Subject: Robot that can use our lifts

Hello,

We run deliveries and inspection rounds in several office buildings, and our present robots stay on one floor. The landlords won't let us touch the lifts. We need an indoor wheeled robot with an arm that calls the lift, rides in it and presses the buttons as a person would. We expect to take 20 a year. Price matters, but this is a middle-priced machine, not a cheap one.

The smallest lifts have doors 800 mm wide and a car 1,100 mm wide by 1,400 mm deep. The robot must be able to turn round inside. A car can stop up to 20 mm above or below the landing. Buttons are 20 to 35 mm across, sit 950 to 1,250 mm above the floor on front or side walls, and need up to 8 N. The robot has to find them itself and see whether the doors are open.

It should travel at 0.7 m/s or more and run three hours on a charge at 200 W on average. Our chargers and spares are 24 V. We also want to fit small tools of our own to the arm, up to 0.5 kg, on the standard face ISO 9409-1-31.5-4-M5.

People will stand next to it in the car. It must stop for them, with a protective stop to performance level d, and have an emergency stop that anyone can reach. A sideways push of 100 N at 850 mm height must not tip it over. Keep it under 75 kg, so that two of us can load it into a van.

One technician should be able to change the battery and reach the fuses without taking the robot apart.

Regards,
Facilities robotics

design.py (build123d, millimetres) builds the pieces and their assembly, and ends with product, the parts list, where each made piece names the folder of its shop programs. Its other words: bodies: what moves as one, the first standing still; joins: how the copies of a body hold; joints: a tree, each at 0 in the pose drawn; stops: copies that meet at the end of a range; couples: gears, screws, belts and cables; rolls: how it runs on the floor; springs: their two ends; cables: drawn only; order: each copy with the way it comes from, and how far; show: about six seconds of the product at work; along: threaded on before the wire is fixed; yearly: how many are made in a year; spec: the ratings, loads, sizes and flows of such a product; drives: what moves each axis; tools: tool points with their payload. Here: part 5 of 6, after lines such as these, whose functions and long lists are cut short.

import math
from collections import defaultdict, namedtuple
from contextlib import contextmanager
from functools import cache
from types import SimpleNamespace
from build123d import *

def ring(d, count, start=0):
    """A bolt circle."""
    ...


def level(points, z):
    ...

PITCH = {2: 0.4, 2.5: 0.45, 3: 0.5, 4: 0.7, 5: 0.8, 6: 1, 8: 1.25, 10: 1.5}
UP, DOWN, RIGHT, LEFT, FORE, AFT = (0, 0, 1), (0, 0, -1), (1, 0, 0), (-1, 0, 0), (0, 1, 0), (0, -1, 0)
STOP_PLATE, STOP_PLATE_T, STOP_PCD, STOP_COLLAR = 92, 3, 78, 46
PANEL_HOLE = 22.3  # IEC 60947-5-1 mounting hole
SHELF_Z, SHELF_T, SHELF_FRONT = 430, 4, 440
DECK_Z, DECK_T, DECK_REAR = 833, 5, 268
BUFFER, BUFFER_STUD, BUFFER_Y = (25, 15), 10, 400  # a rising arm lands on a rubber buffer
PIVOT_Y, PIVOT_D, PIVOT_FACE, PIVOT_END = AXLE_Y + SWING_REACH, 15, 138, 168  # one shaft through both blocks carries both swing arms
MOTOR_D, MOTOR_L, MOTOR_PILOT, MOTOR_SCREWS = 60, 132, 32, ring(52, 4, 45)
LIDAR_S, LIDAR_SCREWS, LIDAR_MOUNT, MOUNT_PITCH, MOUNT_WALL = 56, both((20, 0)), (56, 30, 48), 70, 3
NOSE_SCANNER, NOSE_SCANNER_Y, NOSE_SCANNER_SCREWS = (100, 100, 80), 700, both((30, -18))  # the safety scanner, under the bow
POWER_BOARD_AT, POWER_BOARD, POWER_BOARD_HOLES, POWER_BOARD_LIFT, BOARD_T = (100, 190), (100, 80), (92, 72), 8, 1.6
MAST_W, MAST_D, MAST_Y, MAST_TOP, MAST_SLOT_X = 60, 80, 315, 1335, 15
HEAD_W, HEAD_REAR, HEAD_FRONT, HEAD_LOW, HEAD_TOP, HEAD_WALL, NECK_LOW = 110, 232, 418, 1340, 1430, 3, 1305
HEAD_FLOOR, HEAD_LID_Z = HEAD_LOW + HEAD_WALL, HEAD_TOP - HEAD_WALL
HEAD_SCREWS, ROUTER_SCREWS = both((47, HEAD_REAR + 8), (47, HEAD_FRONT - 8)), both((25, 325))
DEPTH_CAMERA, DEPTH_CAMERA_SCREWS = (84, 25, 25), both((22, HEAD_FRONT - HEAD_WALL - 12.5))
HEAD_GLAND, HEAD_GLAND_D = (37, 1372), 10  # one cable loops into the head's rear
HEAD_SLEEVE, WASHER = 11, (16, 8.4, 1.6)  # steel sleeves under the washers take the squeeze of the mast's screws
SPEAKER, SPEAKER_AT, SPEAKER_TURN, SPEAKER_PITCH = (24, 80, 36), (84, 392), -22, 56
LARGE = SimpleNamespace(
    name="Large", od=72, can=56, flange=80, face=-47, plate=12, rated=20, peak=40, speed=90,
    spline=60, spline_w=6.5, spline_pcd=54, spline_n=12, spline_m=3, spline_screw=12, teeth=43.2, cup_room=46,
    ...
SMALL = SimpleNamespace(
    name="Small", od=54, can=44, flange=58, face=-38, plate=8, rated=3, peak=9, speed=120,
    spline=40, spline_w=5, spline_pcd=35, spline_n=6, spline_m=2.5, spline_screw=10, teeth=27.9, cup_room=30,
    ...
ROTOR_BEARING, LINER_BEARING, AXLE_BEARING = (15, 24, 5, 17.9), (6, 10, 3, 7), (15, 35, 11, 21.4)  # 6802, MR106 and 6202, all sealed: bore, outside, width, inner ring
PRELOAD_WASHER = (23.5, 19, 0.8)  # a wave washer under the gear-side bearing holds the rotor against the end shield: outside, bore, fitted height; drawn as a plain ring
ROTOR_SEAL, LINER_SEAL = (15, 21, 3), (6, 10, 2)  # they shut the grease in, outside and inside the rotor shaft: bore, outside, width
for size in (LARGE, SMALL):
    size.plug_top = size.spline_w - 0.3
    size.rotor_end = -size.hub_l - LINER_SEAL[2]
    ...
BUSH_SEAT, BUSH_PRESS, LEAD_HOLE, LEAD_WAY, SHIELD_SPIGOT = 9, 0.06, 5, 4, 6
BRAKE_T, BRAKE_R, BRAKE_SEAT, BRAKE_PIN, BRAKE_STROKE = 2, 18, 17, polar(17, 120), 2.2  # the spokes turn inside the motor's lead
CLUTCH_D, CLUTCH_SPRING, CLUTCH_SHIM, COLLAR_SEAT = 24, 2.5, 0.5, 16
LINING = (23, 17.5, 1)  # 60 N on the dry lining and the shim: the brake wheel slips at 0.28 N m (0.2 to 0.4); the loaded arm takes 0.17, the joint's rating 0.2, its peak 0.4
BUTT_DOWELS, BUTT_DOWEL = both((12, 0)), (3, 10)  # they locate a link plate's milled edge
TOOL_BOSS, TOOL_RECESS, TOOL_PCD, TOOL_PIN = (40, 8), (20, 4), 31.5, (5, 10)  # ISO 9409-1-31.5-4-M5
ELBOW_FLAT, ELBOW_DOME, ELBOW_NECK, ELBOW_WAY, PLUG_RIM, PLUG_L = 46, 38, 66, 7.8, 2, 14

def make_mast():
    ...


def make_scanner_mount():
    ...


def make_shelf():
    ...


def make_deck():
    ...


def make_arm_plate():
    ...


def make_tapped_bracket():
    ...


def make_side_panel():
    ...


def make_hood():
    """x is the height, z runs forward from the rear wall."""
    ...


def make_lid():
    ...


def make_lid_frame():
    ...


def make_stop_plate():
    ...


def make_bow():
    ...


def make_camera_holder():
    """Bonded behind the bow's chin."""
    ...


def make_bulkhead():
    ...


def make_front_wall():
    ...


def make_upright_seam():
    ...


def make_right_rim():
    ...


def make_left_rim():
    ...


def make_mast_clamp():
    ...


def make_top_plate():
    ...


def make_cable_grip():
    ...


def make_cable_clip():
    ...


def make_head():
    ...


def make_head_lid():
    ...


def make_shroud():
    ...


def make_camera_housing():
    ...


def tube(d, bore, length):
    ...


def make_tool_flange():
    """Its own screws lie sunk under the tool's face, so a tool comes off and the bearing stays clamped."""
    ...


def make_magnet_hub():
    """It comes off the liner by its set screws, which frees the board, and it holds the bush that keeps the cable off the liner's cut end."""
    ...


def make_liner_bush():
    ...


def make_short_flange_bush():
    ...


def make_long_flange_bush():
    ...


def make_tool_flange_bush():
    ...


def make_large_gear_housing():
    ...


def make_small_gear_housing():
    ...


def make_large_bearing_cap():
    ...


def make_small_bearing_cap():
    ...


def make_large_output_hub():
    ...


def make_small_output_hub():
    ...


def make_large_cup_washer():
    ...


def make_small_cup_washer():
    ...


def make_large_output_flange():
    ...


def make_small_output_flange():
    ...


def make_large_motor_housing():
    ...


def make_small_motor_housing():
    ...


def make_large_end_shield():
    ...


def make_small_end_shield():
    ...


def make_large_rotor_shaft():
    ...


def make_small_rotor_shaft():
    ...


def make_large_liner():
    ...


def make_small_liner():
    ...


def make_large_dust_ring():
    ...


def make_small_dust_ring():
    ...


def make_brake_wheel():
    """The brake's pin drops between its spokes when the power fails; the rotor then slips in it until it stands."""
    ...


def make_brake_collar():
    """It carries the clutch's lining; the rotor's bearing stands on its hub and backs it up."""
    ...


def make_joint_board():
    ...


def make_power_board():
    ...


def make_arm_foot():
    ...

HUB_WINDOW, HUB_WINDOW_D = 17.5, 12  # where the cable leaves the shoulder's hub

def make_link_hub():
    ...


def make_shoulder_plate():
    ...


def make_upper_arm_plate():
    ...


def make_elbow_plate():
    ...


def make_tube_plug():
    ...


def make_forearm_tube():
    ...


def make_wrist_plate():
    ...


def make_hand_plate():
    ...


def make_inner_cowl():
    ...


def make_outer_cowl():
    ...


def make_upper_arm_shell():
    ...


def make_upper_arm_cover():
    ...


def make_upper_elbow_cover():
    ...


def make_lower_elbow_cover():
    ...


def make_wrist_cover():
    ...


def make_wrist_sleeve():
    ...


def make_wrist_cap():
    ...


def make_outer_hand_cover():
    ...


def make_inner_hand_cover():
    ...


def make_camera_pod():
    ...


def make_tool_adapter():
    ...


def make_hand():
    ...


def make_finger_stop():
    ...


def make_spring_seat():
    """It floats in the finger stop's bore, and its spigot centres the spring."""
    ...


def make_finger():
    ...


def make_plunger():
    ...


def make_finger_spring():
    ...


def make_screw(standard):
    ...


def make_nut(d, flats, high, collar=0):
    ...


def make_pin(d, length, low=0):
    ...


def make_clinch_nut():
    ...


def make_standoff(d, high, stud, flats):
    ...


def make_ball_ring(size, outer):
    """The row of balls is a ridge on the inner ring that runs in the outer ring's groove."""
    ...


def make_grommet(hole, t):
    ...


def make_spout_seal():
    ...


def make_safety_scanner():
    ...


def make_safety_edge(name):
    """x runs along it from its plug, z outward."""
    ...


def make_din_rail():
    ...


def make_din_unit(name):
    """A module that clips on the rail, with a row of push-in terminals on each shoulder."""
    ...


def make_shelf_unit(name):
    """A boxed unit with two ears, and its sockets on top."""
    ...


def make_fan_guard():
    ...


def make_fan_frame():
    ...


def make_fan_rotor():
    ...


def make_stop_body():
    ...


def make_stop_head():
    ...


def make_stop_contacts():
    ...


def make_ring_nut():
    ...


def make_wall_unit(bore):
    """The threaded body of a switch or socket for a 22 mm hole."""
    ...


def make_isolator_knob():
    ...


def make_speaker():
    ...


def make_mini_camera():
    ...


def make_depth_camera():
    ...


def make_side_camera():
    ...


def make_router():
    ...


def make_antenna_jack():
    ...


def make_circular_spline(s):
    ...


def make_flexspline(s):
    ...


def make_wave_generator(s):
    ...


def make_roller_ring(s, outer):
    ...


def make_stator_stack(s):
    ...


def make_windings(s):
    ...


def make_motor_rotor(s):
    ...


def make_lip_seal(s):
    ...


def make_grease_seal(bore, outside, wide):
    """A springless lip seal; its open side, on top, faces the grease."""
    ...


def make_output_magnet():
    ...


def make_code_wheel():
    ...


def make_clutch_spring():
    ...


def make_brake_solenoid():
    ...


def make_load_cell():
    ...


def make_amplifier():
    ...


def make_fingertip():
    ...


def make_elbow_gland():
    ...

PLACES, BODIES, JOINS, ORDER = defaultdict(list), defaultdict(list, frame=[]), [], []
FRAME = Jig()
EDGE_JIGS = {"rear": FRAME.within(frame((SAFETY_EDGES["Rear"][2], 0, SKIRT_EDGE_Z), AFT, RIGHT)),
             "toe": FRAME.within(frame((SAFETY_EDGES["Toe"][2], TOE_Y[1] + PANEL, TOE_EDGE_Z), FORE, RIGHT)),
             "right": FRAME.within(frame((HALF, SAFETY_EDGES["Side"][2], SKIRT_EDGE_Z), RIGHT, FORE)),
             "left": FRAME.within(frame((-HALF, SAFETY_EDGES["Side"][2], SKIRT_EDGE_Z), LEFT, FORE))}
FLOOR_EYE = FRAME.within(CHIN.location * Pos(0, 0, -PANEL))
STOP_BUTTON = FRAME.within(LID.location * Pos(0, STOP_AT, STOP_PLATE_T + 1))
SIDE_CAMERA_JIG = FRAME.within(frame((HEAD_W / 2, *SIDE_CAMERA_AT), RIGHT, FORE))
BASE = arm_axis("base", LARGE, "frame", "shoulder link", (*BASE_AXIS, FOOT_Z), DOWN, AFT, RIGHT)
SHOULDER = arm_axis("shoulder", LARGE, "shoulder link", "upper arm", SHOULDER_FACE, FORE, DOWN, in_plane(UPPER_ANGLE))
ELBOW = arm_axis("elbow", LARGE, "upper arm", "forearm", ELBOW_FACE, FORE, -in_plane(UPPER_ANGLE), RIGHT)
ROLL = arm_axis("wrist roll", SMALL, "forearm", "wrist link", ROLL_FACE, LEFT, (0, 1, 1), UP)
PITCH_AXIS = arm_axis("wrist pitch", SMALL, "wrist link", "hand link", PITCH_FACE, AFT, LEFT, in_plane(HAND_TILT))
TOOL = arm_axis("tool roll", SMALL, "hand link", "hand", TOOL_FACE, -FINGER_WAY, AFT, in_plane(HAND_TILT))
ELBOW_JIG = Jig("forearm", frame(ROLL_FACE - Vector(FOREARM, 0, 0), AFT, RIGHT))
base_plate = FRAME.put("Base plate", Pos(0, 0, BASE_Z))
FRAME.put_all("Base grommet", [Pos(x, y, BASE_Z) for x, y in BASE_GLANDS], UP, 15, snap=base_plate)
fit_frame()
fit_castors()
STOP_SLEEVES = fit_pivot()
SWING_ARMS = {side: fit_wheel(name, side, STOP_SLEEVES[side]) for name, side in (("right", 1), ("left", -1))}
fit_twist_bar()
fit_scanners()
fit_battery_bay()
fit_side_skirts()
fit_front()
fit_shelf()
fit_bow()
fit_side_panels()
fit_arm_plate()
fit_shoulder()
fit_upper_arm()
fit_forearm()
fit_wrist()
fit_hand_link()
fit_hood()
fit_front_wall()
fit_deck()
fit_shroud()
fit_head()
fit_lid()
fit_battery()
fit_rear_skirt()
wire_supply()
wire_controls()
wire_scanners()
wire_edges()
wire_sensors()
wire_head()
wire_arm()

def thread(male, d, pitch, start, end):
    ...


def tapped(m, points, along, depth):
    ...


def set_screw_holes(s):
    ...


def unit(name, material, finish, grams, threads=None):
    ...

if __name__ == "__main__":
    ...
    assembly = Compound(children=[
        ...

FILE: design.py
        *[at * piece for piece in [make_safety_scanner()] for at in PLACES["Safety scanner"]],  # Safety scanner
        *[at * piece for piece in [make_safety_edge("Rear")] for at in PLACES["Rear safety edge"]],  # Rear safety edge
        *[at * piece for piece in [make_safety_edge("Side")] for at in PLACES["Side safety edge"]],  # Side safety edge
        *[at * piece for piece in [make_safety_edge("Toe")] for at in PLACES["Toe safety edge"]],  # Toe safety edge
        *[at * piece for piece in [make_scanner_mount()] for at in PLACES["Scanner mount"]],  # Scanner mount
        *[at * piece for piece in [make_bulkhead()] for at in PLACES["Bulkhead"]],  # Bulkhead
        *[at * piece for piece in [make_screw("ISO4762 M3x12")] for at in PLACES["Cap screw M3x12"]],  # Cap screw M3x12
        *[at * piece for piece in [make_shelf()] for at in PLACES["Shelf"]],  # Shelf
        *[at * piece for piece in [make_grommet(30, SHELF_T)] for at in PLACES["Shelf grommet"]],  # Shelf grommet
        *[at * piece for piece in [make_din_rail()] for at in PLACES["DIN rail"]],  # DIN rail
        *[at * piece for piece in [make_screw("ISO7380 M4x6")] for at in PLACES["Button screw M4x6"]],  # Button screw M4x6
        *[at * piece for piece in [make_din_unit("Converter 19 V")] for at in PLACES["Converter 19 V"]],  # Converter 19 V
        *[at * piece for piece in [make_din_unit("Converter 12 V")] for at in PLACES["Converter 12 V"]],  # Converter 12 V
        *[at * piece for piece in [make_din_unit("Converter 5 V")] for at in PLACES["Converter 5 V"]],  # Converter 5 V
        *[at * piece for piece in [make_din_unit("Safety relay")] for at in PLACES["Safety relay"]],  # Safety relay
        *[at * piece for piece in [make_din_unit("Contactor")] for at in PLACES["Contactor"]],  # Contactor
        *[at * piece for piece in [make_din_unit("Main fuse")] for at in PLACES["Main fuse"]],  # Main fuse
        *[at * piece for piece in [make_din_unit("Arm fuse")] for at in PLACES["Arm fuse"]],  # Arm fuse
        *[at * piece for piece in [make_din_unit("Charge fuse")] for at in PLACES["Charge fuse"]],  # Charge fuse
        *[at * piece for piece in [make_din_unit("Charge relay")] for at in PLACES["Charge relay"]],  # Charge relay
        *[at * piece for piece in [make_shelf_unit("Computer")] for at in PLACES["Computer"]],  # Computer
        *[at * piece for piece in [make_shelf_unit("Wheel driver")] for at in PLACES["Wheel driver"]],  # Wheel driver
        *[at * piece for piece in [make_shelf_unit("Arm controller")] for at in PLACES["Arm controller"]],  # Arm controller
        *[at * piece for piece in [make_shelf_unit("Inertial unit")] for at in PLACES["Inertial unit"]],  # Inertial unit
        *[at * piece for piece in [make_standoff(3, POWER_BOARD_LIFT, 6, 5.5)] for at in PLACES["Standoff M3x8"]],  # Standoff M3x8
        *[at * piece for piece in [make_power_board()] for at in PLACES["Power board"]],  # Power board
        *[at * piece for piece in [make_screw("ISO4762 M3x6")] for at in PLACES["Cap screw M3x6"]],  # Cap screw M3x6
        *[at * piece for piece in [make_fan_frame()] for at in PLACES["Fan frame"]],  # Fan frame
        *[at * piece for piece in [make_fan_rotor()] for at in PLACES["Fan rotor"]],  # Fan rotor
        *[at * piece for piece in [make_fan_guard()] for at in PLACES["Fan guard"]],  # Fan guard
        *[at * piece for piece in [make_screw("ISO4762 M4x30")] for at in PLACES["Cap screw M4x30"]],  # Cap screw M4x30
        *[at * piece for piece in [make_mast()] for at in PLACES["Mast"]],  # Mast
        *[at * piece for piece in [make_screw("ISO7380 M8x12")] for at in PLACES["Button screw M8x12"]],  # Button screw M8x12
        *[at * piece for piece in [make_bow()] for at in PLACES["Bow"]],  # Bow
        *[at * piece for piece in [make_camera_holder()] for at in PLACES["Camera holder"]],  # Camera holder
        *[at * piece for piece in [make_tapped_bracket()] for at in PLACES["Tapped bracket"]],  # Tapped bracket
        *[at * piece for piece in [make_side_panel()] for at in PLACES["Side panel"]],  # Side panel
        *[at * piece for piece in [make_screw("ISO7380 M4x8")] for at in PLACES["Button screw M4x8"]],  # Button screw M4x8
        *[at * piece for piece in [make_large_rotor_shaft()] for at in PLACES["Large rotor shaft"]],  # Large rotor shaft
        *[at * piece for piece in [make_motor_rotor(LARGE)] for at in PLACES["Large motor rotor"]],  # Large motor rotor
        *[at * piece for piece in [make_brake_wheel()] for at in PLACES["Brake wheel"]],  # Brake wheel
        *[at * piece for piece in [make_clutch_spring()] for at in PLACES["Clutch spring"]],  # Clutch spring
        *[at * piece for piece in [tube(CLUTCH_D, BRAKE_SEAT + 0.05, CLUTCH_SHIM)] for at in PLACES["Clutch shim"]],  # Clutch shim
        *[at * piece for piece in [tube(*LINING)] for at in PLACES["Brake lining"]],  # Brake lining
        *[at * piece for piece in [make_brake_collar()] for at in PLACES["Brake collar"]],  # Brake collar
        *[at * piece for piece in [make_large_motor_housing()] for at in PLACES["Large motor housing"]],  # Large motor housing
        *[at * piece for piece in [make_ball_ring(ROTOR_BEARING, True)] for at in PLACES["Rotor bearing outer ring"]],  # Rotor bearing outer ring
        *[at * piece for piece in [make_ball_ring(ROTOR_BEARING, False)] for at in PLACES["Rotor bearing inner ring"]],  # Rotor bearing inner ring
        *[at * piece for piece in [tube(*PRELOAD_WASHER)] for at in PLACES["Preload wave washer"]],  # Preload wave washer
        *[at * piece for piece in [make_ball_ring(LINER_BEARING, True)] for at in PLACES["Liner bearing outer ring"]],  # Liner bearing outer ring
        *[at * piece for piece in [make_ball_ring(LINER_BEARING, False)] for at in PLACES["Liner bearing inner ring"]],  # Liner bearing inner ring
        *[at * piece for piece in [make_grease_seal(*ROTOR_SEAL)] for at in PLACES["Rotor seal"]],  # Rotor seal
        *[at * piece for piece in [make_grease_seal(*LINER_SEAL)] for at in PLACES["Liner seal"]],  # Liner seal
        *[at * piece for piece in [make_stator_stack(LARGE)] for at in PLACES["Large stator stack"]],  # Large stator stack
        *[at * piece for piece in [make_windings(LARGE)] for at in PLACES["Large stator windings"]],  # Large stator windings
        *[at * piece for piece in [make_large_end_shield()] for at in PLACES["Large end shield"]],  # Large end shield
        *[at * piece for piece in [make_screw("ISO10642 M2x6")] for at in PLACES["Countersunk screw M2x6"]],  # Countersunk screw M2x6
        *[at * piece for piece in [tube(LEAD_HOLE + 0.2, LEAD_WAY, LARGE.shield_top - LARGE.can_end + SHIELD_SPIGOT)] for at in PLACES["Lead sleeve"]],  # Lead sleeve
        *[at * piece for piece in [make_brake_solenoid()] for at in PLACES["Brake solenoid"]],  # Brake solenoid
        *[at * piece for piece in [make_pin(3, 8)] for at in PLACES["Brake pin"]],  # Brake pin
        *[at * piece for piece in [make_code_wheel()] for at in PLACES["Code wheel"]],  # Code wheel
        *[at * piece for piece in [make_standoff(2, 5, 3, 4)] for at in PLACES["Standoff M2x5"]],  # Standoff M2x5
        *[at * piece for piece in [make_joint_board()] for at in PLACES["Joint board"]],  # Joint board
        *[at * piece for piece in [make_screw("ISO4762 M2x4")] for at in PLACES["Cap screw M2x4"]],  # Cap screw M2x4
        *[at * piece for piece in [make_wave_generator(LARGE)] for at in PLACES["Large wave generator"]],  # Large wave generator
        *[at * piece for piece in [make_screw("ISO4026 M3x5")] for at in PLACES["Set screw M3x5"]],  # Set screw M3x5
        *[at * piece for piece in [make_large_output_hub()] for at in PLACES["Large output hub"]],  # Large output hub
        *[at * piece for piece in [make_flexspline(LARGE)] for at in PLACES["Large flexspline"]],  # Large flexspline
        *[at * piece for piece in [make_large_cup_washer()] for at in PLACES["Large cup washer"]],  # Large cup washer
        *[at * piece for piece in [make_large_liner()] for at in PLACES["Large liner"]],  # Large liner
        *[at * piece for piece in [make_large_gear_housing()] for at in PLACES["Large gear housing"]],  # Large gear housing
        *[at * piece for piece in [make_roller_ring(LARGE, True)] for at in PLACES["Large roller bearing outer ring"]],  # Large roller bearing outer ring
        *[at * piece for piece in [make_roller_ring(LARGE, False)] for at in PLACES["Large roller bearing inner ring"]],  # Large roller bearing inner ring
        *[at * piece for piece in [make_large_bearing_cap()] for at in PLACES["Large bearing cap"]],  # Large bearing cap
        *[at * piece for piece in [make_screw("ISO10642 M3x10")] for at in PLACES["Countersunk screw M3x10"]],  # Countersunk screw M3x10
        *[at * piece for piece in [make_lip_seal(LARGE)] for at in PLACES["Large lip seal"]],  # Large lip seal
        *[at * piece for piece in [make_circular_spline(LARGE)] for at in PLACES["Large circular spline"]],  # Large circular spline
        *[at * piece for piece in [make_output_magnet()] for at in PLACES["Output magnet"]],  # Output magnet
        *[at * piece for piece in [make_liner_bush()] for at in PLACES["Liner bush"]],  # Liner bush
        *[at * piece for piece in [make_magnet_hub()] for at in PLACES["Magnet hub"]],  # Magnet hub
        *[at * piece for piece in [make_arm_plate()] for at in PLACES["Arm plate"]],  # Arm plate
        *[at * piece for piece in [make_screw("ISO4762 M3x20")] for at in PLACES["Cap screw M3x20"]],  # Cap screw M3x20
        *[at * piece for piece in [make_screw("ISO10642 M8x25")] for at in PLACES["Countersunk screw M8x25"]],  # Countersunk screw M8x25
        *[at * piece for piece in [make_screw("ISO7380 M4x16")] for at in PLACES["Button screw M4x16"]],  # Button screw M4x16
        *[at * piece for piece in [make_large_output_flange()] for at in PLACES["Large output flange"]],  # Large output flange
        *[at * piece for piece in [make_short_flange_bush()] for at in PLACES["Short flange bush"]],  # Short flange bush
        *[at * piece for piece in [make_pin(4, 12)] for at in PLACES["Flange dowel"]],  # Flange dowel
        *[at * piece for piece in [make_screw("ISO4762 M4x16")] for at in PLACES["Cap screw M4x16"]],  # Cap screw M4x16
        *[at * piece for piece in [make_arm_foot()] for at in PLACES["Arm foot"]],  # Arm foot
        *[at * piece for piece in [make_shoulder_plate()] for at in PLACES["Shoulder plate"]],  # Shoulder plate
        *[at * piece for piece in [make_screw("ISO10642 M6x20")] for at in PLACES["Countersunk screw M6x20"]],  # Countersunk screw M6x20
        *[at * piece for piece in [make_inner_cowl()] for at in PLACES["Inner cowl"]],  # Inner cowl
        *[at * piece for piece in [make_outer_cowl()] for at in PLACES["Outer cowl"]],  # Outer cowl
        *[at * piece for piece in [make_screw("TAPPING 2.9x25")] for at in PLACES["Tapping screw 2.9x25"]],  # Tapping screw 2.9x25
        *[at * piece for piece in [make_link_hub()] for at in PLACES["Link hub"]],  # Link hub
        *[at * piece for piece in [make_screw("ISO4762 M4x12")] for at in PLACES["Cap screw M4x12"]],  # Cap screw M4x12
        *[at * piece for piece in [make_grommet(HUB_WINDOW_D, 3)] for at in PLACES["Hub grommet"]],  # Hub grommet
        *[at * piece for piece in [make_upper_arm_plate()] for at in PLACES["Upper arm plate"]],  # Upper arm plate
        *[at * piece for piece in [make_upper_arm_shell()] for at in PLACES["Upper arm shell"]],  # Upper arm shell
        *[at * piece for piece in [make_upper_arm_cover()] for at in PLACES["Upper arm cover"]],  # Upper arm cover
        *[at * piece for piece in [make_large_dust_ring()] for at in PLACES["Large dust ring"]],  # Large dust ring
        *[at * piece for piece in [make_elbow_plate()] for at in PLACES["Elbow plate"]],  # Elbow plate
        *[at * piece for piece in [tube(ELBOW_WAY + 0.2, 6, ELBOW_FLAT - LARGE.can / 2 - 1)] for at in PLACES["Cable sleeve"]],  # Cable sleeve
        *[at * piece for piece in [make_tube_plug()] for at in PLACES["Tube plug"]],  # Tube plug
        *[at * piece for piece in [make_pin(*BUTT_DOWEL)] for at in PLACES["Butt dowel"]],  # Butt dowel
        *[at * piece for piece in [make_small_rotor_shaft()] for at in PLACES["Small rotor shaft"]],  # Small rotor shaft
        *[at * piece for piece in [make_motor_rotor(SMALL)] for at in PLACES["Small motor rotor"]],  # Small motor rotor
        *[at * piece for piece in [make_small_motor_housing()] for at in PLACES["Small motor housing"]],  # Small motor housing
        *[at * piece for piece in [make_stator_stack(SMALL)] for at in PLACES["Small stator stack"]],  # Small stator stack
        *[at * piece for piece in [make_windings(SMALL)] for at in PLACES["Small stator windings"]],  # Small stator windings
        *[at * piece for piece in [make_small_end_shield()] for at in PLACES["Small end shield"]],  # Small end shield
        *[at * piece for piece in [make_wave_generator(SMALL)] for at in PLACES["Small wave generator"]],  # Small wave generator
        *[at * piece for piece in [make_screw("ISO4026 M2x3")] for at in PLACES["Set screw M2x3"]],  # Set screw M2x3
        *[at * piece for piece in [make_small_output_hub()] for at in PLACES["Small output hub"]],  # Small output hub
        *[at * piece for piece in [make_flexspline(SMALL)] for at in PLACES["Small flexspline"]],  # Small flexspline
        *[at * piece for piece in [make_small_cup_washer()] for at in PLACES["Small cup washer"]],  # Small cup washer
        *[at * piece for piece in [make_screw("ISO4762 M2x8")] for at in PLACES["Cap screw M2x8"]],  # Cap screw M2x8
        *[at * piece for piece in [make_small_liner()] for at in PLACES["Small liner"]],  # Small liner
        *[at * piece for piece in [make_small_gear_housing()] for at in PLACES["Small gear housing"]],  # Small gear housing
        *[at * piece for piece in [make_roller_ring(SMALL, True)] for at in PLACES["Small roller bearing outer ring"]],  # Small roller bearing outer ring
        *[at * piece for piece in [make_roller_ring(SMALL, False)] for at in PLACES["Small roller bearing inner ring"]],  # Small roller bearing inner ring
        *[at * piece for piece in [make_small_bearing_cap()] for at in PLACES["Small bearing cap"]],  # Small bearing cap
        *[at * piece for piece in [make_screw("ISO10642 M2.5x10")] for at in PLACES["Countersunk screw M2.5x10"]],  # Countersunk screw M2.5x10
        *[at * piece for piece in [make_lip_seal(SMALL)] for at in PLACES["Small lip seal"]],  # Small lip seal
        *[at * piece for piece in [make_circular_spline(SMALL)] for at in PLACES["Small circular spline"]],  # Small circular spline
        *[at * piece for piece in [make_screw("ISO4762 M2.5x10")] for at in PLACES["Cap screw M2.5x10"]],  # Cap screw M2.5x10

        *[at * piece for piece in [make_screw("ISO4762 M2.5x8")] for at in PLACES["Cap screw M2.5x8"]],  # Cap screw M2.5x8
        *[at * piece for piece in [make_forearm_tube()] for at in PLACES["Forearm tube"]],  # Forearm tube
        *[at * piece for piece in [make_screw("ISO7380 M2.5x8")] for at in PLACES["Button screw M2.5x8"]],  # Button screw M2.5x8
        *[at * piece for piece in [make_upper_elbow_cover()] for at in PLACES["Upper elbow cover"]],  # Upper elbow cover
        *[at * piece for piece in [make_lower_elbow_cover()] for at in PLACES["Lower elbow cover"]],  # Lower elbow cover
        *[at * piece for piece in [make_screw("ISO7380 M2.5x10")] for at in PLACES["Button screw M2.5x10"]],  # Button screw M2.5x10
        *[at * piece for piece in [make_small_dust_ring()] for at in PLACES["Small dust ring"]],  # Small dust ring
        *[at * piece for piece in [make_small_output_flange()] for at in PLACES["Small output flange"]],  # Small output flange
        *[at * piece for piece in [make_long_flange_bush()] for at in PLACES["Long flange bush"]],  # Long flange bush
        *[at * piece for piece in [make_tool_flange_bush()] for at in PLACES["Tool flange bush"]],  # Tool flange bush
        *[at * piece for piece in [make_wrist_plate()] for at in PLACES["Wrist plate"]],  # Wrist plate
        *[at * piece for piece in [make_screw("ISO10642 M4x12")] for at in PLACES["Countersunk screw M4x12"]],  # Countersunk screw M4x12
        *[at * piece for piece in [make_wrist_cover()] for at in PLACES["Wrist cover"]],  # Wrist cover
        *[at * piece for piece in [make_screw("ISO4762 M2.5x16")] for at in PLACES["Cap screw M2.5x16"]],  # Cap screw M2.5x16
        *[at * piece for piece in [make_wrist_sleeve()] for at in PLACES["Wrist sleeve"]],  # Wrist sleeve
        *[at * piece for piece in [make_wrist_cap()] for at in PLACES["Wrist cap"]],  # Wrist cap
        *[at * piece for piece in [make_screw("ISO4762 M2x12")] for at in PLACES["Cap screw M2x12"]],  # Cap screw M2x12
        *[at * piece for piece in [make_hand_plate()] for at in PLACES["Hand plate"]],  # Hand plate
        *[at * piece for piece in [make_inner_hand_cover()] for at in PLACES["Inner hand cover"]],  # Inner hand cover
        *[at * piece for piece in [make_outer_hand_cover()] for at in PLACES["Outer hand cover"]],  # Outer hand cover
        *[at * piece for piece in [make_screw("TAPPING 2.2x13")] for at in PLACES["Tapping screw 2.2x13"]],  # Tapping screw 2.2x13
        *[at * piece for piece in [make_elbow_gland()] for at in PLACES["Elbow gland"]],  # Elbow gland
        *[at * piece for piece in [make_camera_pod()] for at in PLACES["Camera pod"]],  # Camera pod
        *[at * piece for piece in [make_mini_camera()] for at in PLACES["Wrist camera"]],  # Wrist camera
        *[at * piece for piece in [make_mini_camera()] for at in PLACES["Miniature camera"]],  # Miniature camera
        *[at * piece for piece in [make_screw("ISO4762 M2.5x12")] for at in PLACES["Cap screw M2.5x12"]],  # Cap screw M2.5x12
        *[at * piece for piece in [make_tool_adapter()] for at in PLACES["Tool adapter"]],  # Tool adapter
        *[at * piece for piece in [make_tool_flange()] for at in PLACES["Tool flange"]],  # Tool flange
        *[at * piece for piece in [make_pin(*TOOL_PIN)] for at in PLACES["Tool dowel"]],  # Tool dowel
        *[at * piece for piece in [make_amplifier()] for at in PLACES["Load cell amplifier"]],  # Load cell amplifier
        *[at * piece for piece in [make_hand()] for at in PLACES["Hand"]],  # Hand
        *[at * piece for piece in [make_load_cell()] for at in PLACES["Load cell"]],  # Load cell
        *[at * piece for piece in [make_finger_stop()] for at in PLACES["Finger stop"]],  # Finger stop
        *[at * piece for piece in [make_spring_seat()] for at in PLACES["Spring seat"]],  # Spring seat
        *[at * piece for piece in [make_finger_spring()] for at in PLACES["Finger spring"]],  # Finger spring
        *[at * piece for piece in [make_plunger()] for at in PLACES["Plunger"]],  # Plunger
        *[at * piece for piece in [make_finger()] for at in PLACES["Finger"]],  # Finger
        *[at * piece for piece in [make_fingertip()] for at in PLACES["Fingertip"]],  # Fingertip
        *[at * piece for piece in [make_screw("TAPPING 2.9x9.5")] for at in PLACES["Tapping screw 2.9x9.5"]],  # Tapping screw 2.9x9.5
        *[at * piece for piece in [make_hood()] for at in PLACES["Hood"]],  # Hood
        *[at * piece for piece in [make_upright_seam()] for at in PLACES["Upright seam"]],  # Upright seam
        *[at * piece for piece in [make_front_wall()] for at in PLACES["Front wall"]],  # Front wall
        *[at * piece for piece in [make_wall_unit(10)] for at in PLACES["Isolator"]],  # Isolator
        *[at * piece for piece in [make_isolator_knob()] for at in PLACES["Isolator knob"]],  # Isolator knob
        *[at * piece for piece in [make_wall_unit(18)] for at in PLACES["Reset button"]],  # Reset button
        *[at * piece for piece in [make_pin(17.8, 9)] for at in PLACES["Reset cap"]],  # Reset cap
        *[at * piece for piece in [make_wall_unit(18)] for at in PLACES["Release button"]],  # Release button
        *[at * piece for piece in [make_pin(17.8, 9)] for at in PLACES["Release cap"]],  # Release cap
        *[at * piece for piece in [make_wall_unit(16)] for at in PLACES["Charge socket"]],  # Charge socket
        *[at * piece for piece in [make_ring_nut()] for at in PLACES["Ring nut"]],  # Ring nut
        *[at * piece for piece in [make_camera_housing()] for at in PLACES["Camera housing"]],  # Camera housing
        *[at * piece for piece in [make_deck()] for at in PLACES["Deck"]],  # Deck
        *[at * piece for piece in [make_grommet(10, DECK_T)] for at in PLACES["Deck grommet"]],  # Deck grommet
        *[at * piece for piece in [make_mast_clamp()] for at in PLACES["Mast clamp"]],  # Mast clamp
        *[at * piece for piece in [make_screw("ISO4762 M6x16")] for at in PLACES["Cap screw M6x16"]],  # Cap screw M6x16
        *[at * piece for piece in [make_screw("TAPPING 2.9x13")] for at in PLACES["Tapping screw 2.9x13"]],  # Tapping screw 2.9x13
        *[at * piece for piece in [make_speaker()] for at in PLACES["Speaker"]],  # Speaker
        *[at * piece for piece in [make_right_rim()] for at in PLACES["Right rim"]],  # Right rim
        *[at * piece for piece in [make_left_rim()] for at in PLACES["Left rim"]],  # Left rim
        *[at * piece for piece in [make_screw("ISO7380 M8x20")] for at in PLACES["Button screw M8x20"]],  # Button screw M8x20
        *[at * piece for piece in [make_screw("ISO7380 M4x12")] for at in PLACES["Button screw M4x12"]],  # Button screw M4x12
        *[at * piece for piece in [make_lid()] for at in PLACES["Lid"]],  # Lid
        *[at * piece for piece in [make_clinch_nut()] for at in PLACES["Clinch nut"]],  # Clinch nut
        *[at * piece for piece in [make_lid_frame()] for at in PLACES["Lid frame"]],  # Lid frame
        *[at * piece for piece in [make_stop_plate()] for at in PLACES["Stop plate"]],  # Stop plate
        *[at * piece for piece in [make_nut(4, 7, 3.2, 5)] for at in PLACES["Lock nut M4"]],  # Lock nut M4
        *[at * piece for piece in [tube(STOP_COLLAR, PANEL_HOLE, 1)] for at in PLACES["Stop collar"]],  # Stop collar
        *[at * piece for piece in [make_stop_body()] for at in PLACES["Stop button body"]],  # Stop button body
        *[at * piece for piece in [make_stop_head()] for at in PLACES["Stop button head"]],  # Stop button head
        *[at * piece for piece in [make_stop_contacts()] for at in PLACES["Stop button contacts"]],  # Stop button contacts
        *[at * piece for piece in [make_shroud()] for at in PLACES["Shroud"]],  # Shroud
        *[at * piece for piece in [make_spout_seal()] for at in PLACES["Spout seal"]],  # Spout seal
        *[at * piece for piece in [make_cable_clip()] for at in PLACES["Cable clip"]],  # Cable clip
        *[at * piece for piece in [make_top_plate()] for at in PLACES["Top plate"]],  # Top plate
        *[at * piece for piece in [make_cable_grip()] for at in PLACES["Cable grip"]],  # Cable grip
        *[at * piece for piece in [make_head()] for at in PLACES["Head"]],  # Head
        *[at * piece for piece in [make_grommet(HEAD_GLAND_D, HEAD_WALL)] for at in PLACES["Head grommet"]],  # Head grommet
        *[at * piece for piece in [tube(HEAD_SLEEVE - 0.1, 8.5, HEAD_FLOOR - MAST_TOP)] for at in PLACES["Head sleeve"]],  # Head sleeve
        *[at * piece for piece in [tube(*WASHER)] for at in PLACES["Washer M8"]],  # Washer M8
        *[at * piece for piece in [make_depth_camera()] for at in PLACES["Depth camera"]],  # Depth camera
        *[at * piece for piece in [make_screw("ISO7380 M3x8")] for at in PLACES["Button screw M3x8"]],  # Button screw M3x8
        *[at * piece for piece in [make_side_camera()] for at in PLACES["Side camera"]],  # Side camera
        *[at * piece for piece in [make_head_lid()] for at in PLACES["Head lid"]],  # Head lid
        *[at * piece for piece in [make_router()] for at in PLACES["Router"]],  # Router
        *[at * piece for piece in [make_antenna_jack()] for at in PLACES["Antenna jack"]],  # Antenna jack
        *[at * piece for piece in [make_nut(6.35, 9.5, 2.5)] for at in PLACES["Antenna nut"]],  # Antenna nut
        *[at * piece for piece in [make_screw("ISO10642 M2.5x8")] for at in PLACES["Countersunk screw M2.5x8"]],  # Countersunk screw M2.5x8
        *[at * piece for piece in [make_screw("ISO10642 M2x8")] for at in PLACES["Countersunk screw M2x8"]],  # Countersunk screw M2x8
        *[at * piece for piece in [make_screw("ISO4762 M5x12")] for at in PLACES["Cap screw M5x12"]],  # Cap screw M5x12
        *[at * piece for piece in [make_screw("ISO10642 M8x20")] for at in PLACES["Countersunk screw M8x20"]],  # Countersunk screw M8x20
        *[at * piece for piece in [make_screw("ISO4762 M3x60")] for at in PLACES["Cap screw M3x60"]],  # Cap screw M3x60
        *[at * piece for piece in [make_screw("ISO10642 M6x12")] for at in PLACES["Countersunk screw M6x12"]],  # Countersunk screw M6x12
        *[at * piece for piece in [make_screw("ISO4762 M5x16")] for at in PLACES["Cap screw M5x16"]],  # Cap screw M5x16
        *[at * piece for piece in [make_screw("ISO4762 M8x30")] for at in PLACES["Cap screw M8x30"]],  # Cap screw M8x30
        *[at * piece for piece in [make_screw("ISO4762 M8x25")] for at in PLACES["Cap screw M8x25"]],  # Cap screw M8x25
        *[at * piece for piece in [make_screw("ISO4762 M8x50")] for at in PLACES["Cap screw M8x50"]],  # Cap screw M8x50
    ])

product = {
    "name": "Lift-riding service robot",
    "yearly": 20,
    "pieces": {
        "Base plate": {"folder": "base_plate", "material": "aluminium 5052-H32", "finish": "#1c1c1e paint"},
        "Side rail": {"folder": "side_rail", "material": "aluminium 6063-T6", "finish": "aluminium"},
        "Rear post": {"folder": "rear_post", "material": "aluminium 6063-T6", "finish": "aluminium"},
        "Main post": {"folder": "main_post", "material": "aluminium 6063-T6", "finish": "aluminium"},
        "Cross rail": {"folder": "cross_rail", "material": "aluminium 6063-T6", "finish": "aluminium"},
        "Arm post": {"folder": "arm_post", "material": "aluminium 6063-T6", "finish": "aluminium"},
        "Wheel arch": {"folder": "wheel_arch", "material": "mild steel S235", "finish": "zinc steel"},
        "Anti-tip leg": {"folder": "anti_tip_leg", "material": "aluminium 6061-T6", "finish": "#1c1c1e paint"},
        "Scanner mount": {"folder": "scanner_mount", "material": "PA12", "finish": "black plastic"},
        "Camera holder": {"folder": "camera_holder", "material": "PA12", "finish": "black plastic"},
        "Pivot block": {"folder": "pivot_block", "material": "aluminium 6061-T6", "finish": "aluminium"},
        "Axle": {"folder": "axle", "material": "steel C45", "finish": "bright steel"},
        "Axle housing": {"folder": "axle_housing", "material": "aluminium 6061-T6", "finish": "aluminium"},
        "Bearing retainer": {"folder": "bearing_retainer", "material": "aluminium 6061-T6", "finish": "aluminium"},
        "Swing arm": {"folder": "swing_arm", "material": "aluminium 6061-T6", "finish": "aluminium"},
        "Pivot bush": {"folder": "pivot_bush", "material": "phosphor bronze", "finish": "bronze"},
        "Wheel spacer": {"folder": "wheel_spacer", "material": "aluminium 6061-T6", "finish": "aluminium"},
        "Wheel": {"folder": "wheel", "material": "aluminium 6061-T6", "finish": "aluminium"},
        "Wheel spring": {"folder": "wheel_spring", "material": "spring steel", "finish": "steel"},
        "Spring guide": {"folder": "spring_guide", "material": "aluminium 6061-T6", "finish": "aluminium"},
        "Twist bar": {"folder": "twist_bar", "material": "alloy steel 42CrMo4", "finish": "blackened steel"},
        "Toe guard": {"folder": "toe_guard", "material": "aluminium 5052-H32", "finish": "#1c1c1e paint"},
        "Battery tray": {"folder": "battery_tray", "material": "stainless steel 304", "finish": "stainless steel"},
        "Battery strap": {"folder": "battery_strap", "material": "stainless steel 304", "finish": "stainless steel"},
        "Rear skirt": {"folder": "rear_skirt", "material": "aluminium 5052-H32", "finish": "#f1efe8 paint"},
        "Rear seam": {"folder": "rear_seam", "material": "ABS", "finish": "black plastic"},
        "Plain bracket": {"folder": "plain_bracket", "material": "aluminium 6063-T6", "finish": "aluminium"},
        "Side skirt": {"folder": "side_skirt", "material": "aluminium 5052-H32", "finish": "#f1efe8 paint"},
        "Side seam": {"folder": "side_seam", "material": "ABS", "finish": "black plastic"},
        "Short seam": {"folder": "short_seam", "material": "ABS", "finish": "black plastic"},
        "Ledge seam": {"folder": "ledge_seam", "material": "ABS", "finish": "black plastic"},
        "Ledge": {"folder": "ledge", "material": "aluminium 5052-H32", "finish": "#f1efe8 paint"},
        "Bulkhead": {"folder": "bulkhead", "material": "ABS", "finish": "black plastic"},
        "Shelf": {"folder": "shelf", "material": "aluminium 5052-H32", "finish": "#1c1c1e paint"},
        "Power board": {"folder": "power_board", "material": "FR4", "finish": "green"},
        "Mast": {"folder": "mast", "material": "aluminium 6063-T6", "finish": "aluminium"},
        "Bow": {"folder": "bow", "material": "aluminium 5052-H32", "finish": "#f1efe8 paint"},
        "Tapped bracket": {"folder": "tapped_bracket", "material": "aluminium 6063-T6", "finish": "aluminium"},
        "Side panel": {"folder": "side_panel", "material": "aluminium 5052-H32", "finish": "#f1efe8 paint"},
        "Large rotor shaft": {"folder": "large_rotor_shaft", "material": "steel C45", "finish": "bright steel"},
        "Brake wheel": {"folder": "brake_wheel", "material": "steel C45", "finish": "bright steel"},
        "Clutch spring": unit("crest-to-crest wave spring 24 x 17.5, 5 free, 60 N at 2.5", "spring steel", "steel", 1.6),
        "Clutch shim": unit("shim washer DIN988 17 x 24 x 0.5, hardened steel", "spring steel", "bright steel", 0.88),
        "Brake lining": unit("dry friction lining ring 23 x 17.5 x 1, aramid in phenolic resin, mu 0.35", "phenolic laminate", "#4a3a2c plastic", 0.33),
        "Brake collar": {"folder": "brake_collar", "material": "phosphor bronze", "finish": "bronze"},
        "Large motor housing": {"folder": "large_motor_housing", "material": "aluminium 6061-T6", "finish": "aluminium"},
        "Large end shield": {"folder": "large_end_shield", "material": "aluminium 6061-T6", "finish": "aluminium"},
        "Joint board": {"folder": "joint_board", "material": "FR4", "finish": "green"},
        "Large output hub": {"folder": "large_output_hub", "material": "aluminium 6061-T6", "finish": "aluminium"},
        "Large cup washer": {"folder": "large_cup_washer", "material": "stainless steel 304", "finish": "stainless steel"},
        "Large liner": {"folder": "large_liner", "material": "stainless steel 304", "finish": "stainless steel"},
        "Large gear housing": {"folder": "large_gear_housing", "material": "aluminium 6061-T6", "finish": "aluminium"},
        "Large bearing cap": {"folder": "large_bearing_cap", "material": "aluminium 6061-T6", "finish": "aluminium"},
        "Arm plate": {"folder": "arm_plate", "material": "aluminium 6061-T6", "finish": "#f1efe8 paint"},
        "Large output flange": {"folder": "large_output_flange", "material": "aluminium 6061-T6", "finish": "aluminium"},
        "Arm foot": {"folder": "arm_foot", "material": "aluminium 6061-T6", "finish": "aluminium"},
        "Shoulder plate": {"folder": "shoulder_plate", "material": "aluminium 6061-T6", "finish": "aluminium"},
        "Inner cowl": {"folder": "inner_cowl", "material": "PA12", "finish": "#f1efe8 paint"},
        "Outer cowl": {"folder": "outer_cowl", "material": "PA12", "finish": "#f1efe8 paint"},
        "Link hub": {"folder": "link_hub", "material": "aluminium 6061-T6", "finish": "aluminium"},
        "Upper arm plate": {"folder": "upper_arm_plate", "material": "aluminium 6061-T6", "finish": "aluminium"},
        "Upper arm shell": {"folder": "upper_arm_shell", "material": "PA12", "finish": "#f1efe8 paint"},
        "Upper arm cover": {"folder": "upper_arm_cover", "material": "PA12", "finish": "#f1efe8 paint"},
        "Large dust ring": {"folder": "large_dust_ring", "material": "ABS", "finish": "black plastic"},
        "Elbow plate": {"folder": "elbow_plate", "material": "aluminium 6061-T6", "finish": "aluminium"},
        "Tube plug": {"folder": "tube_plug", "material": "aluminium 6061-T6", "finish": "aluminium"},
        "Butt dowel": {"bought": "ISO2338 3x10"},
        "Small rotor shaft": {"folder": "small_rotor_shaft", "material": "steel C45", "finish": "bright steel"},
        "Small motor housing": {"folder": "small_motor_housing", "material": "aluminium 6061-T6", "finish": "aluminium"},
        "Small end shield": {"folder": "small_end_shield", "material": "aluminium 6061-T6", "finish": "aluminium"},
        "Small output hub": {"folder": "small_output_hub", "material": "aluminium 6061-T6", "finish": "aluminium"},
        "Small cup washer": {"folder": "small_cup_washer", "material": "stainless steel 304", "finish": "stainless steel"},
        "Small liner": {"folder": "small_liner", "material": "stainless steel 304", "finish": "stainless steel"},
        "Small gear housing": {"folder": "small_gear_housing", "material": "aluminium 6061-T6", "finish": "aluminium"},
        "Small bearing cap": {"folder": "small_bearing_cap", "material": "aluminium 6061-T6", "finish": "aluminium"},
        "Forearm tube": {"folder": "forearm_tube", "material": "aluminium 6061-T6", "finish": "#f1efe8 paint"},
        "Upper elbow cover": {"folder": "upper_elbow_cover", "material": "PA12", "finish": "#f1efe8 paint"},
        "Lower elbow cover": {"folder": "lower_elbow_cover", "material": "PA12", "finish": "#f1efe8 paint"},
        "Small dust ring": {"folder": "small_dust_ring", "material": "ABS", "finish": "black plastic"},
        "Small output flange": {"folder": "small_output_flange", "material": "aluminium 6061-T6", "finish": "aluminium"},
        "Wrist plate": {"folder": "wrist_plate", "material": "aluminium 6061-T6", "finish": "aluminium"},
        "Wrist cover": {"folder": "wrist_cover", "material": "PA12", "finish": "#f1efe8 paint"},
        "Wrist sleeve": {"folder": "wrist_sleeve", "material": "PA12", "finish": "#f1efe8 paint"},
        "Wrist cap": {"folder": "wrist_cap", "material": "PA12", "finish": "#f1efe8 paint"},
        "Hand plate": {"folder": "hand_plate", "material": "aluminium 6061-T6", "finish": "aluminium"},
        "Inner hand cover": {"folder": "inner_hand_cover", "material": "PA12", "finish": "#f1efe8 paint"},
        "Outer hand cover": {"folder": "outer_hand_cover", "material": "PA12", "finish": "#f1efe8 paint"},
        "Camera pod": {"folder": "camera_pod", "material": "PA12", "finish": "#b9bfc2 paint"},
        "Tool adapter": {"folder": "tool_adapter", "material": "aluminium 6061-T6", "finish": "aluminium"},
        "Tool flange": {"folder": "tool_flange", "material": "aluminium 6061-T6", "finish": "aluminium"},
        "Tool dowel": {"bought": "ISO2338 5x10"},
        "Hand": {"folder": "hand", "material": "PA12", "finish": "#1c1c1e paint"},
        "Finger spring": {"folder": "finger_spring", "material": "spring steel", "finish": "steel"},
        "Plunger": {"folder": "plunger", "material": "free-cutting steel 11SMnPb30", "finish": "blackened steel"},
        "Finger": {"folder": "finger", "material": "aluminium 6061-T6", "finish": "#1c1c1e paint"},
        "Hood": {"folder": "hood", "material": "aluminium 5052-H32", "finish": "#f1efe8 paint"},
        "Upright seam": {"folder": "upright_seam", "material": "ABS", "finish": "black plastic"},
        "Front wall": {"folder": "front_wall", "material": "aluminium 5052-H32", "finish": "#f1efe8 paint"},
        "Camera housing": {"folder": "camera_housing", "material": "PA12", "finish": "#1c1c1e paint"},
        "Deck": {"folder": "deck", "material": "aluminium 5052-H32", "finish": "#3a3b3c paint"},
        "Mast clamp": {"folder": "mast_clamp", "material": "aluminium 6061-T6", "finish": "aluminium"},
        "Right rim": {"folder": "right_rim", "material": "aluminium 6063-T6", "finish": "#1c1c1e paint"},
        "Left rim": {"folder": "left_rim", "material": "aluminium 6063-T6", "finish": "#1c1c1e paint"},
        "Lid": {"folder": "lid", "material": "aluminium 5052-H32", "finish": "#f1efe8 paint"},
        "Lid frame": {"folder": "lid_frame", "material": "ABS", "finish": "black plastic"},
        "Stop plate": {"folder": "stop_plate", "material": "ABS", "finish": "black plastic"},
        "Shroud": {"folder": "shroud", "material": "PA12", "finish": "#f1efe8 paint", "inside": "#4a4644 paint"},
        "Cable clip": {"folder": "cable_clip", "material": "PA12", "finish": "white plastic"},
        "Top plate": {"folder": "top_plate", "material": "aluminium 6061-T6", "finish": "aluminium"},
        "Cable grip": {"folder": "cable_grip", "material": "PA12", "finish": "white plastic"},
        "Head": {"folder": "head", "material": "PA12", "finish": "#1c1c1e paint"},
        "Head grommet": unit("rubber grommet for a 10 mm hole, 3 mm panel", "rubber", "black rubber", 0.5),
        "Head sleeve": unit("compression limiter for M8, 11 x 8.5 x 8, zinc steel", "mild steel", "zinc steel", 2.3),
        "Washer M8": {"bought": "ISO7089 M8"},
        "Head lid": {"folder": "head_lid", "material": "PA12", "finish": "#1c1c1e paint"},
        "Base grommet": unit("rubber grommet for a 16 mm hole, 6 mm panel", "rubber", "black rubber", 1.5),
        "Castor plate": unit("swivel castor with polyurethane wheel 100 x 32, plate 100 x 85, 128 high, 150 kg", "zinc steel", "zinc steel", 295),
        "Castor fork": unit("swivel castor with polyurethane wheel 100 x 32, plate 100 x 85, 128 high, 150 kg", "zinc steel", "zinc steel", 304),
        "Castor wheel": unit("swivel castor with polyurethane wheel 100 x 32, plate 100 x 85, 128 high, 150 kg", "rubber", "dark grey rubber", 198),
        "Lock nut M8": {"bought": "ISO7040 M8"},
        "Stop pin": unit("hardened dowel pin 8 m6 x 40, steel, ISO 8734", "hardened steel", "ground steel", 15.7),
        "Stop sleeve": unit("polyurethane bush 8 x 14 x 14, 90 Shore A", "TPU", "black rubber", 1.7),
        "Buffer": unit("rubber stop buffer 25 x 15 with one stud M6 x 10, 70 Shore A", "rubber", "black rubber", 17, [thread(True, 6, PITCH[6], (0, 0, 0), (0, 0, BUFFER_STUD))]),
        "Pivot shaft": unit("hardened and ground shaft 15 h6 x 336, both ends tapped M6", "hardened steel", "ground steel", 460,
                            tapped(6, [(0, 0, PIVOT_END)], DOWN, 14) + tapped(6, [(0, 0, -PIVOT_END)], UP, 14)),
        "Axle bearing outer ring": {"bought": "BEARING 6202"},
        "Axle bearing inner ring": {"bought": "BEARING 6202"},
        "Gear motor": unit("brushless planetary gear motor 24 V 100 W, 30 to 1, 7 N m, with spring brake and encoder", "aluminium and steel", "#2a2a2c paint", 1565, tapped(5, level(MOTOR_SCREWS, 0), DOWN, 10)),
        "Gear motor shaft": unit("brushless planetary gear motor 24 V 100 W, 30 to 1, 7 N m, with spring brake and encoder", "alloy steel", "bright steel", 35),
        "Wheel key": unit("parallel key DIN6885 A 5 x 5 x 12, steel C45", "steel C45", "bright steel", 2.1),
        "Tyre": unit("non-marking rubber tyre ring 150 x 130 x 40 with block tread, 65 Shore A", "rubber", "black rubber", 180),
        "Wheel washer": unit("large washer ISO7093 M6, 18 x 1.6, zinc steel", "mild steel", "zinc steel", 2.8),
        "Battery": unit("LiFePO4 battery pack 24 V 30 Ah, flat, with handle, protection board, thermistor and 50 A socket", "ABS case", "#27456e plastic", 7400),
        "Strap pad": unit("self-adhesive EPDM foam tape 40 x 3", "foam", "black rubber", 0.5),
        "Hammer nut": unit("hammer nut for profile 30, slot 8, M4, steel", "mild steel", "zinc steel", 3.9, tapped(4, [(0, 0, 1.6)], DOWN, 5.8)),
        "Ledge grommet": unit("rubber grommet for a 16 mm hole, 2 mm panel", "rubber", "black rubber", 0.9),
        "Laser scanner": unit("2D laser scanner 12 V 3 W, 270 degrees, 10 m", "PC", "black plastic", 140, tapped(3, level(LIDAR_SCREWS, 0), UP, 10)),
        "Safety scanner": unit("safety laser scanner 24 V 4 W, IEC 61496 type 3, PL d, 275 degrees, 3 m field, two OSSD and Ethernet", "PC", "black plastic", 670, tapped(5, level(NOSE_SCANNER_SCREWS, 0), UP, 10)),
        "Rear safety edge": unit("self-adhesive safety contact edge 12 x 10, 440 long, ISO 13856-2, 24 V, 8.2 kohm, with M5 plug", "rubber", "black rubber", 42),
        "Side safety edge": unit("self-adhesive safety contact edge 12 x 10, 330 long, ISO 13856-2, 24 V, 8.2 kohm, with M5 plug", "rubber", "black rubber", 32),
        "Toe safety edge": unit("self-adhesive safety contact edge 12 x 10, 360 long, ISO 13856-2, 24 V, 8.2 kohm, with M5 plug", "rubber", "black rubber", 35),
        "Shelf grommet": unit("rubber grommet for a 30 mm hole, 4 mm panel", "rubber", "black rubber", 2.5),
        "DIN rail": unit("top-hat rail EN 60715 35 x 7.5, 380 long", "mild steel", "zinc steel", 132),
        "Converter 19 V": unit("DC-DC converter 24 V to 19 V 90 W, rail clip", "PC", "light grey plastic", 260),
        "Converter 12 V": unit("DC-DC converter 24 V to 12 V 30 W, rail clip", "PC", "light grey plastic", 120),
        "Converter 5 V": unit("DC-DC converter 24 V to 5 V 30 W, rail clip", "PC", "light grey plastic", 120),
        "Safety relay": unit("configurable safety relay 24 V 3 W, PL e, with stop, OSSD, four edge and two encoder inputs, monitored reset and 0.5 s off-delay, rail clip", "PA6", "yellow plastic", 310),
        "Contactor": unit("DC contactor 32 A, coil 24 V 3 W, with mirror contact, rail clip", "PA6", "dark grey plastic", 380),
        "Main fuse": unit("fuse holder with 40 A cartridge and return terminal, for 10 mm2, rail clip", "PA6", "light grey plastic", 70),
        "Arm fuse": unit("fuse holder with 10 A cartridge and return terminal, rail clip", "PA6", "light grey plastic", 70),
        "Charge fuse": unit("fuse holder with 15 A cartridge and return terminal, rail clip", "PA6", "light grey plastic", 70),
        "Charge relay": unit("installation relay 20 A, 1 NO and 1 NC, coil 24 V 1 W, rail clip", "PA6", "dark grey plastic", 110),
        "Computer": unit("embedded computer 19 V 65 W with CAN and powered sensor ports", "aluminium", "#303236 paint", 800),
        "Wheel driver": unit("two-axis brushless driver 24 V, 2 x 15 A, CAN, with soft start, brake outputs and brake release input", "aluminium", "#8a1f1f paint", 330),
        "Arm controller": unit("CAN motion controller 24 V 10 A with soft start, current limit, brake chopper and bus terminator", "aluminium", "#8a1f1f paint", 220),
        "Inertial unit": unit("inertial measurement unit 5 V 0.3 W, USB", "aluminium", "orange paint", 30),
        "Standoff M3x8": unit("brass standoff M3, 8 high with a 6 mm stud", "brass", "brass", 1.8, [thread(True, 3, 0.5, (0, 0, 0), (0, 0, -6)), *tapped(3, [(0, 0, 8)], DOWN, 5.6)]),
        "Fan frame": unit("axial fan with ribbed frame 80 x 25, 24 V 2.4 W, 64 m3/h", "pbt, glass-filled", "black plastic", 43.5),
        "Fan rotor": unit("axial fan with ribbed frame 80 x 25, 24 V 2.4 W, 64 m3/h", "pbt, glass-filled", "dark grey plastic", 30),
        "Fan guard": unit("finger guard for an 80 mm fan, stamped steel", "mild steel", "zinc steel", 22),
        "Large motor rotor": unit("frameless torque motor 50 x 14, bore 26, 0.42 N m, 24 V 4.4 A", "steel ring with neodymium magnets", "nickel", 48.8),
        "Rotor bearing outer ring": {"bought": "BEARING 6802"},
        "Rotor bearing inner ring": {"bought": "BEARING 6802"},
        "Preload wave washer": unit("bearing preload wave washer 23.5 x 19 x 0.3, four waves, 1.4 free, 64 N at 0.8", "spring steel", "steel", 0.35),
        "Liner bearing outer ring": unit("miniature ball bearing MR106 2RS, 6 x 10 x 3", "bearing steel", "ground steel", 0.5),
        "Liner bearing inner ring": unit("miniature ball bearing MR106 2RS, 6 x 10 x 3", "bearing steel", "ground steel", 0.2),
        "Rotor seal": unit("rotary shaft seal 15 x 21 x 3, springless, nbr", "rubber NBR", "black rubber", 1),
        "Liner seal": unit("rotary shaft seal 6 x 10 x 2, springless, nbr", "rubber NBR", "black rubber", 0.2),
        "Large stator stack": unit("frameless torque motor 50 x 14, bore 26, 0.42 N m, 24 V 4.4 A", "laminated silicon steel", "steel", 69.3),
        "Large stator windings": unit("frameless torque motor 50 x 14, bore 26, 0.42 N m, 24 V 4.4 A", "copper, potted", "copper", 43),
        "Lead sleeve": unit("silicone sleeving 5.2 x 4", "silicone", "black rubber", 0.08),
        "Brake solenoid": unit("tubular holding solenoid 8 x 10, 24 V 1 W, sprung pin", "steel", "nickel", 3),
        "Brake pin": unit("tubular holding solenoid 8 x 10, 24 V 1 W, sprung pin", "steel", "bright steel", 0.5),
        "Code wheel": unit("reflective code wheel 20 mm, 625 lines and index, on a hub for 12 mm", "aluminium", "chrome", 0.7),
        "Standoff M2x5": unit("brass standoff M2, 5 high with a 3 mm stud", "brass", "brass", 0.6, [thread(True, 2, 0.4, (0, 0, 0), (0, 0, -3)), *tapped(2, [(0, 0, 5)], DOWN, 3.5)]),
        "Large wave generator": unit("strain wave reducer, cup component set 17, 100 to 1, 24 N m, rigid inward hub with 12 mm bore", "bearing steel", "bright steel", 45, set_screw_holes(LARGE)),
        "Large flexspline": unit("strain wave reducer, cup component set 17, 100 to 1, 24 N m, rigid inward hub with 12 mm bore", "alloy steel", "bright steel", 30),
        "Large roller bearing outer ring": unit("crossed roller bearing 30 x 55 x 10, split outer ring, 8.36 kN", "bearing steel", "ground steel", 70.7),
        "Large roller bearing inner ring": unit("crossed roller bearing 30 x 55 x 10, split outer ring, 8.36 kN", "bearing steel", "ground steel", 49.3),
        "Large lip seal": unit("rotary shaft seal 37 x 47 x 4, nbr", "rubber NBR", "black rubber", 4),
        "Large circular spline": unit("strain wave reducer, cup component set 17, 100 to 1, 24 N m, rigid inward hub with 12 mm bore", "cast iron", "grey steel", 75),
        "Output magnet": unit("ring magnet 12 x 8 x 3, magnetised across, neodymium", "neodymium magnet", "nickel", 1.4),
        "Liner bush": {"folder": "liner_bush", "material": "acetal (POM)", "finish": "white plastic"},
        "Magnet hub": {"folder": "magnet_hub", "material": "aluminium 6061-T6", "finish": "aluminium"},
        "Short flange bush": {"folder": "short_flange_bush", "material": "acetal (POM)", "finish": "white plastic"},
        "Flange dowel": {"bought": "ISO2338 4x12"},
        "Hub grommet": unit("rubber grommet for a 12 mm hole, 3 mm panel", "rubber", "black rubber", 0.6),
        "Cable sleeve": unit("silicone sleeving 8 x 6", "silicone", "black rubber", 0.45),
        "Small motor rotor": unit("frameless torque motor 40 x 8, bore 17, 0.1 N m, 24 V 2.7 A", "steel ring with neodymium magnets", "nickel", 22.4),
        "Small stator stack": unit("frameless torque motor 40 x 8, bore 17, 0.1 N m, 24 V 2.7 A", "laminated silicon steel", "steel", 29.5),
        "Small stator windings": unit("frameless torque motor 40 x 8, bore 17, 0.1 N m, 24 V 2.7 A", "copper, potted", "copper", 30),
        "Small wave generator": unit("strain wave reducer, cup component set 11, 100 to 1, 5 N m, rigid inward hub with 12 mm bore", "bearing steel", "bright steel", 15, set_screw_holes(SMALL)),
        "Small flexspline": unit("strain wave reducer, cup component set 11, 100 to 1, 5 N m, rigid inward hub with 12 mm bore", "alloy steel", "bright steel", 10),
        "Small roller bearing outer ring": unit("crossed roller bearing 25 x 41 x 8, split outer ring", "bearing steel", "ground steel", 29),
        "Small roller bearing inner ring": unit("crossed roller bearing 25 x 41 x 8, split outer ring", "bearing steel", "ground steel", 21),
        "Small lip seal": unit("rotary shaft seal 30 x 37 x 4, nbr", "rubber NBR", "black rubber", 2),
        "Small circular spline": unit("strain wave reducer, cup component set 11, 100 to 1, 5 N m, rigid inward hub with 12 mm bore", "cast iron", "grey steel", 25),
        "Long flange bush": {"folder": "long_flange_bush", "material": "acetal (POM)", "finish": "white plastic"},
        "Tool flange bush": {"folder": "tool_flange_bush", "material": "acetal (POM)", "finish": "white plastic"},
        "Elbow gland": unit("right-angle cable bush for a 6 mm hole", "TPE", "black rubber", 3),
        "Miniature camera": unit("miniature wide-angle USB camera 14 x 24, 5 V 1 W", "aluminium", "black plastic", 9),
        "Wrist camera": unit("miniature camera with vision processor and CAN, 14 x 24, 5 to 36 V 1 W", "aluminium", "black plastic", 9),
        "Load cell amplifier": unit("load cell amplifier module with CAN, 24 V 0.3 W", "epoxy", "green", 1.5),
        "Load cell": unit("button load cell 10 x 4, 50 N", "stainless steel", "stainless steel", 2),
        "Finger stop": {"folder": "finger_stop", "material": "aluminium 6061-T6", "finish": "aluminium"},
        "Spring seat": {"folder": "spring_seat", "material": "free-cutting steel 11SMnPb30", "finish": "blackened steel"},
        "Fingertip": unit("silicone probe cap 11 mm for a 5 mm rod", "silicone", "black rubber", 0.6),
        "Isolator": unit("battery isolator switch 48 V 50 A, 22 mm, detented", "PA6", "black plastic", 45, [thread(True, 22, 1.5, (0, 0, -0.5), (0, 0, -13))]),
        "Isolator knob": unit("battery isolator switch 48 V 50 A, 22 mm, detented", "PA6", "red plastic", 8),
        "Reset button": unit("push button 22 mm, spring return, 1 NO, 24 V 2 A", "PA6", "black plastic", 22, [thread(True, 22, 1.5, (0, 0, -0.5), (0, 0, -13))]),
        "Reset cap": unit("push button 22 mm, spring return, 1 NO, 24 V 2 A", "PA6", "blue plastic", 3),
        "Release button": unit("push button 22 mm, spring return, 1 NO, 24 V 3 A", "PA6", "black plastic", 22, [thread(True, 22, 1.5, (0, 0, -0.5), (0, 0, -13))]),
        "Release cap": unit("push button 22 mm, spring return, 1 NO, 24 V 3 A", "PA6", "white plastic", 3),
        "Charge socket": unit("panel socket 22 mm, 2 poles 15 A and a pilot contact", "zinc", "nickel", 35, [thread(True, 22, 1.5, (0, 0, -0.5), (0, 0, -13))]),
        "Ring nut": unit("fixing ring nut M22 x 1.5", "PA6", "grey plastic", 4, [thread(False, 22, 1.5, (0, 0, 0), (0, 0, 6))]),
        "Deck grommet": unit("rubber grommet for a 10 mm hole, 5 mm panel", "rubber", "black rubber", 0.7),
        "Spout seal": unit("slit multi-cable sealing insert 24, for 2 x 5 and 1 x 6 mm, nbr", "rubber NBR", "black rubber", 7),
        "Speaker": unit("boxed loudspeaker 3 W 4 ohm", "ABS", "black plastic", 70, tapped(4, [(0, SPEAKER_PITCH / 2, 0), (0, -SPEAKER_PITCH / 2, 0)], UP, 8)),
        "Clinch nut": {"bought": "CLINCH M4"},
        "Lock nut M4": {"bought": "ISO10511 M4"},
        "Stop collar": unit("emergency stop backing ring 46 mm, ISO 13850", "PVC", "#f0a81c plastic", 2),
        "Stop button body": unit("emergency stop button 22 mm, 30 mm head, twist release, 2 NC, self-monitoring contact block", "pa6", "#f0a81c plastic", 14, [thread(True, 22, 1.5, (0, 0, -0.5), (0, 0, -13))]),
        "Stop button head": unit("emergency stop button 22 mm, 30 mm head, twist release, 2 NC, self-monitoring contact block", "pa6", "#d8281c plastic", 9),
        "Stop button contacts": unit("emergency stop button 22 mm, 30 mm head, twist release, 2 NC, self-monitoring contact block", "pa6", "grey plastic", 28),
        "Depth camera": unit("stereo depth camera, USB 5 V 2 W", "aluminium", "dark grey plastic", 72, tapped(3, [(x, 0, 0) for x, _ in DEPTH_CAMERA_SCREWS], UP, 6)),
        "Side camera": unit("wide-angle network camera 44 mm, 12 V 2 W", "aluminium", "#3c3c3e plastic", 55, tapped(3, level(ring(28, 2), 0), UP, 7)),
        "Router": unit("mobile and Wi-Fi router 12 V 5 W", "aluminium", "dark grey plastic", 130, tapped(3, [(x, 0, 0) for x, _ in ROUTER_SCREWS], DOWN, 7)),
        "Antenna jack": unit("SMA bulkhead jack with pigtail", "brass", "nickel", 4, [thread(True, 6.35, 0.706, (0, 0, 0), (0, 0, 14))]),
        "Antenna nut": unit("SMA bulkhead nut 1/4-36", "brass", "nickel", 1, [thread(False, 6.35, 0.706, (0, 0, 0), (0, 0, 2.5))]),
        "Button screw M2.5x10": {"bought": "ISO7380 M2.5x10", "finish": "stainless steel"},
        "Button screw M2.5x8": {"bought": "ISO7380 M2.5x8", "finish": "stainless steel"},
        "Button screw M3x8": {"bought": "ISO7380 M3x8", "finish": "stainless steel"},
        "Button screw M4x10": {"bought": "ISO7380 M4x10", "finish": "stainless steel"},
        "Button screw M4x12": {"bought": "ISO7380 M4x12", "finish": "stainless steel"},
        "Button screw M4x16": {"bought": "ISO7380 M4x16", "finish": "stainless steel"},
        "Button screw M4x6": {"bought": "ISO7380 M4x6", "finish": "stainless steel"},
        "Button screw M4x8": {"bought": "ISO7380 M4x8", "finish": "stainless steel"},
        "Button screw M6x10": {"bought": "ISO7380 M6x10", "finish": "stainless steel"},
        "Button screw M6x12": {"bought": "ISO7380 M6x12", "finish": "stainless steel"},
        "Button screw M8x12": {"bought": "ISO7380 M8x12", "finish": "stainless steel"},

        "Button screw M8x20": {"bought": "ISO7380 M8x20", "finish": "stainless steel"},
        "Cap screw M2.5x10": {"bought": "ISO4762 M2.5x10"},
        "Cap screw M2.5x12": {"bought": "ISO4762 M2.5x12"},
        "Cap screw M2.5x16": {"bought": "ISO4762 M2.5x16"},
        "Cap screw M2.5x8": {"bought": "ISO4762 M2.5x8"},
        "Cap screw M2x12": {"bought": "ISO4762 M2x12"},
        "Cap screw M2x4": {"bought": "ISO4762 M2x4"},
        "Cap screw M2x8": {"bought": "ISO4762 M2x8"},
        "Cap screw M3x12": {"bought": "ISO4762 M3x12"},
        "Cap screw M3x20": {"bought": "ISO4762 M3x20"},
        "Cap screw M3x6": {"bought": "ISO4762 M3x6"},
        "Cap screw M4x12": {"bought": "ISO4762 M4x12"},
        "Cap screw M4x16": {"bought": "ISO4762 M4x16"},
        "Cap screw M4x30": {"bought": "ISO4762 M4x30"},
        "Cap screw M5x25": {"bought": "ISO4762 M5x25"},
        "Cap screw M6x16": {"bought": "ISO4762 M6x16"},
        "Cap screw M6x20": {"bought": "ISO4762 M6x20"},
        "Cap screw M8x20": {"bought": "ISO4762 M8x20"},
        "Cap screw M8x35": {"bought": "ISO4762 M8x35"},
        "Cap screw M5x12": {"bought": "ISO4762 M5x12"},
        "Cap screw M3x60": {"bought": "ISO4762 M3x60"},
        "Countersunk screw M6x12": {"bought": "ISO10642 M6x12"},
        "Cap screw M5x16": {"bought": "ISO4762 M5x16"},
        "Cap screw M8x30": {"bought": "ISO4762 M8x30"},
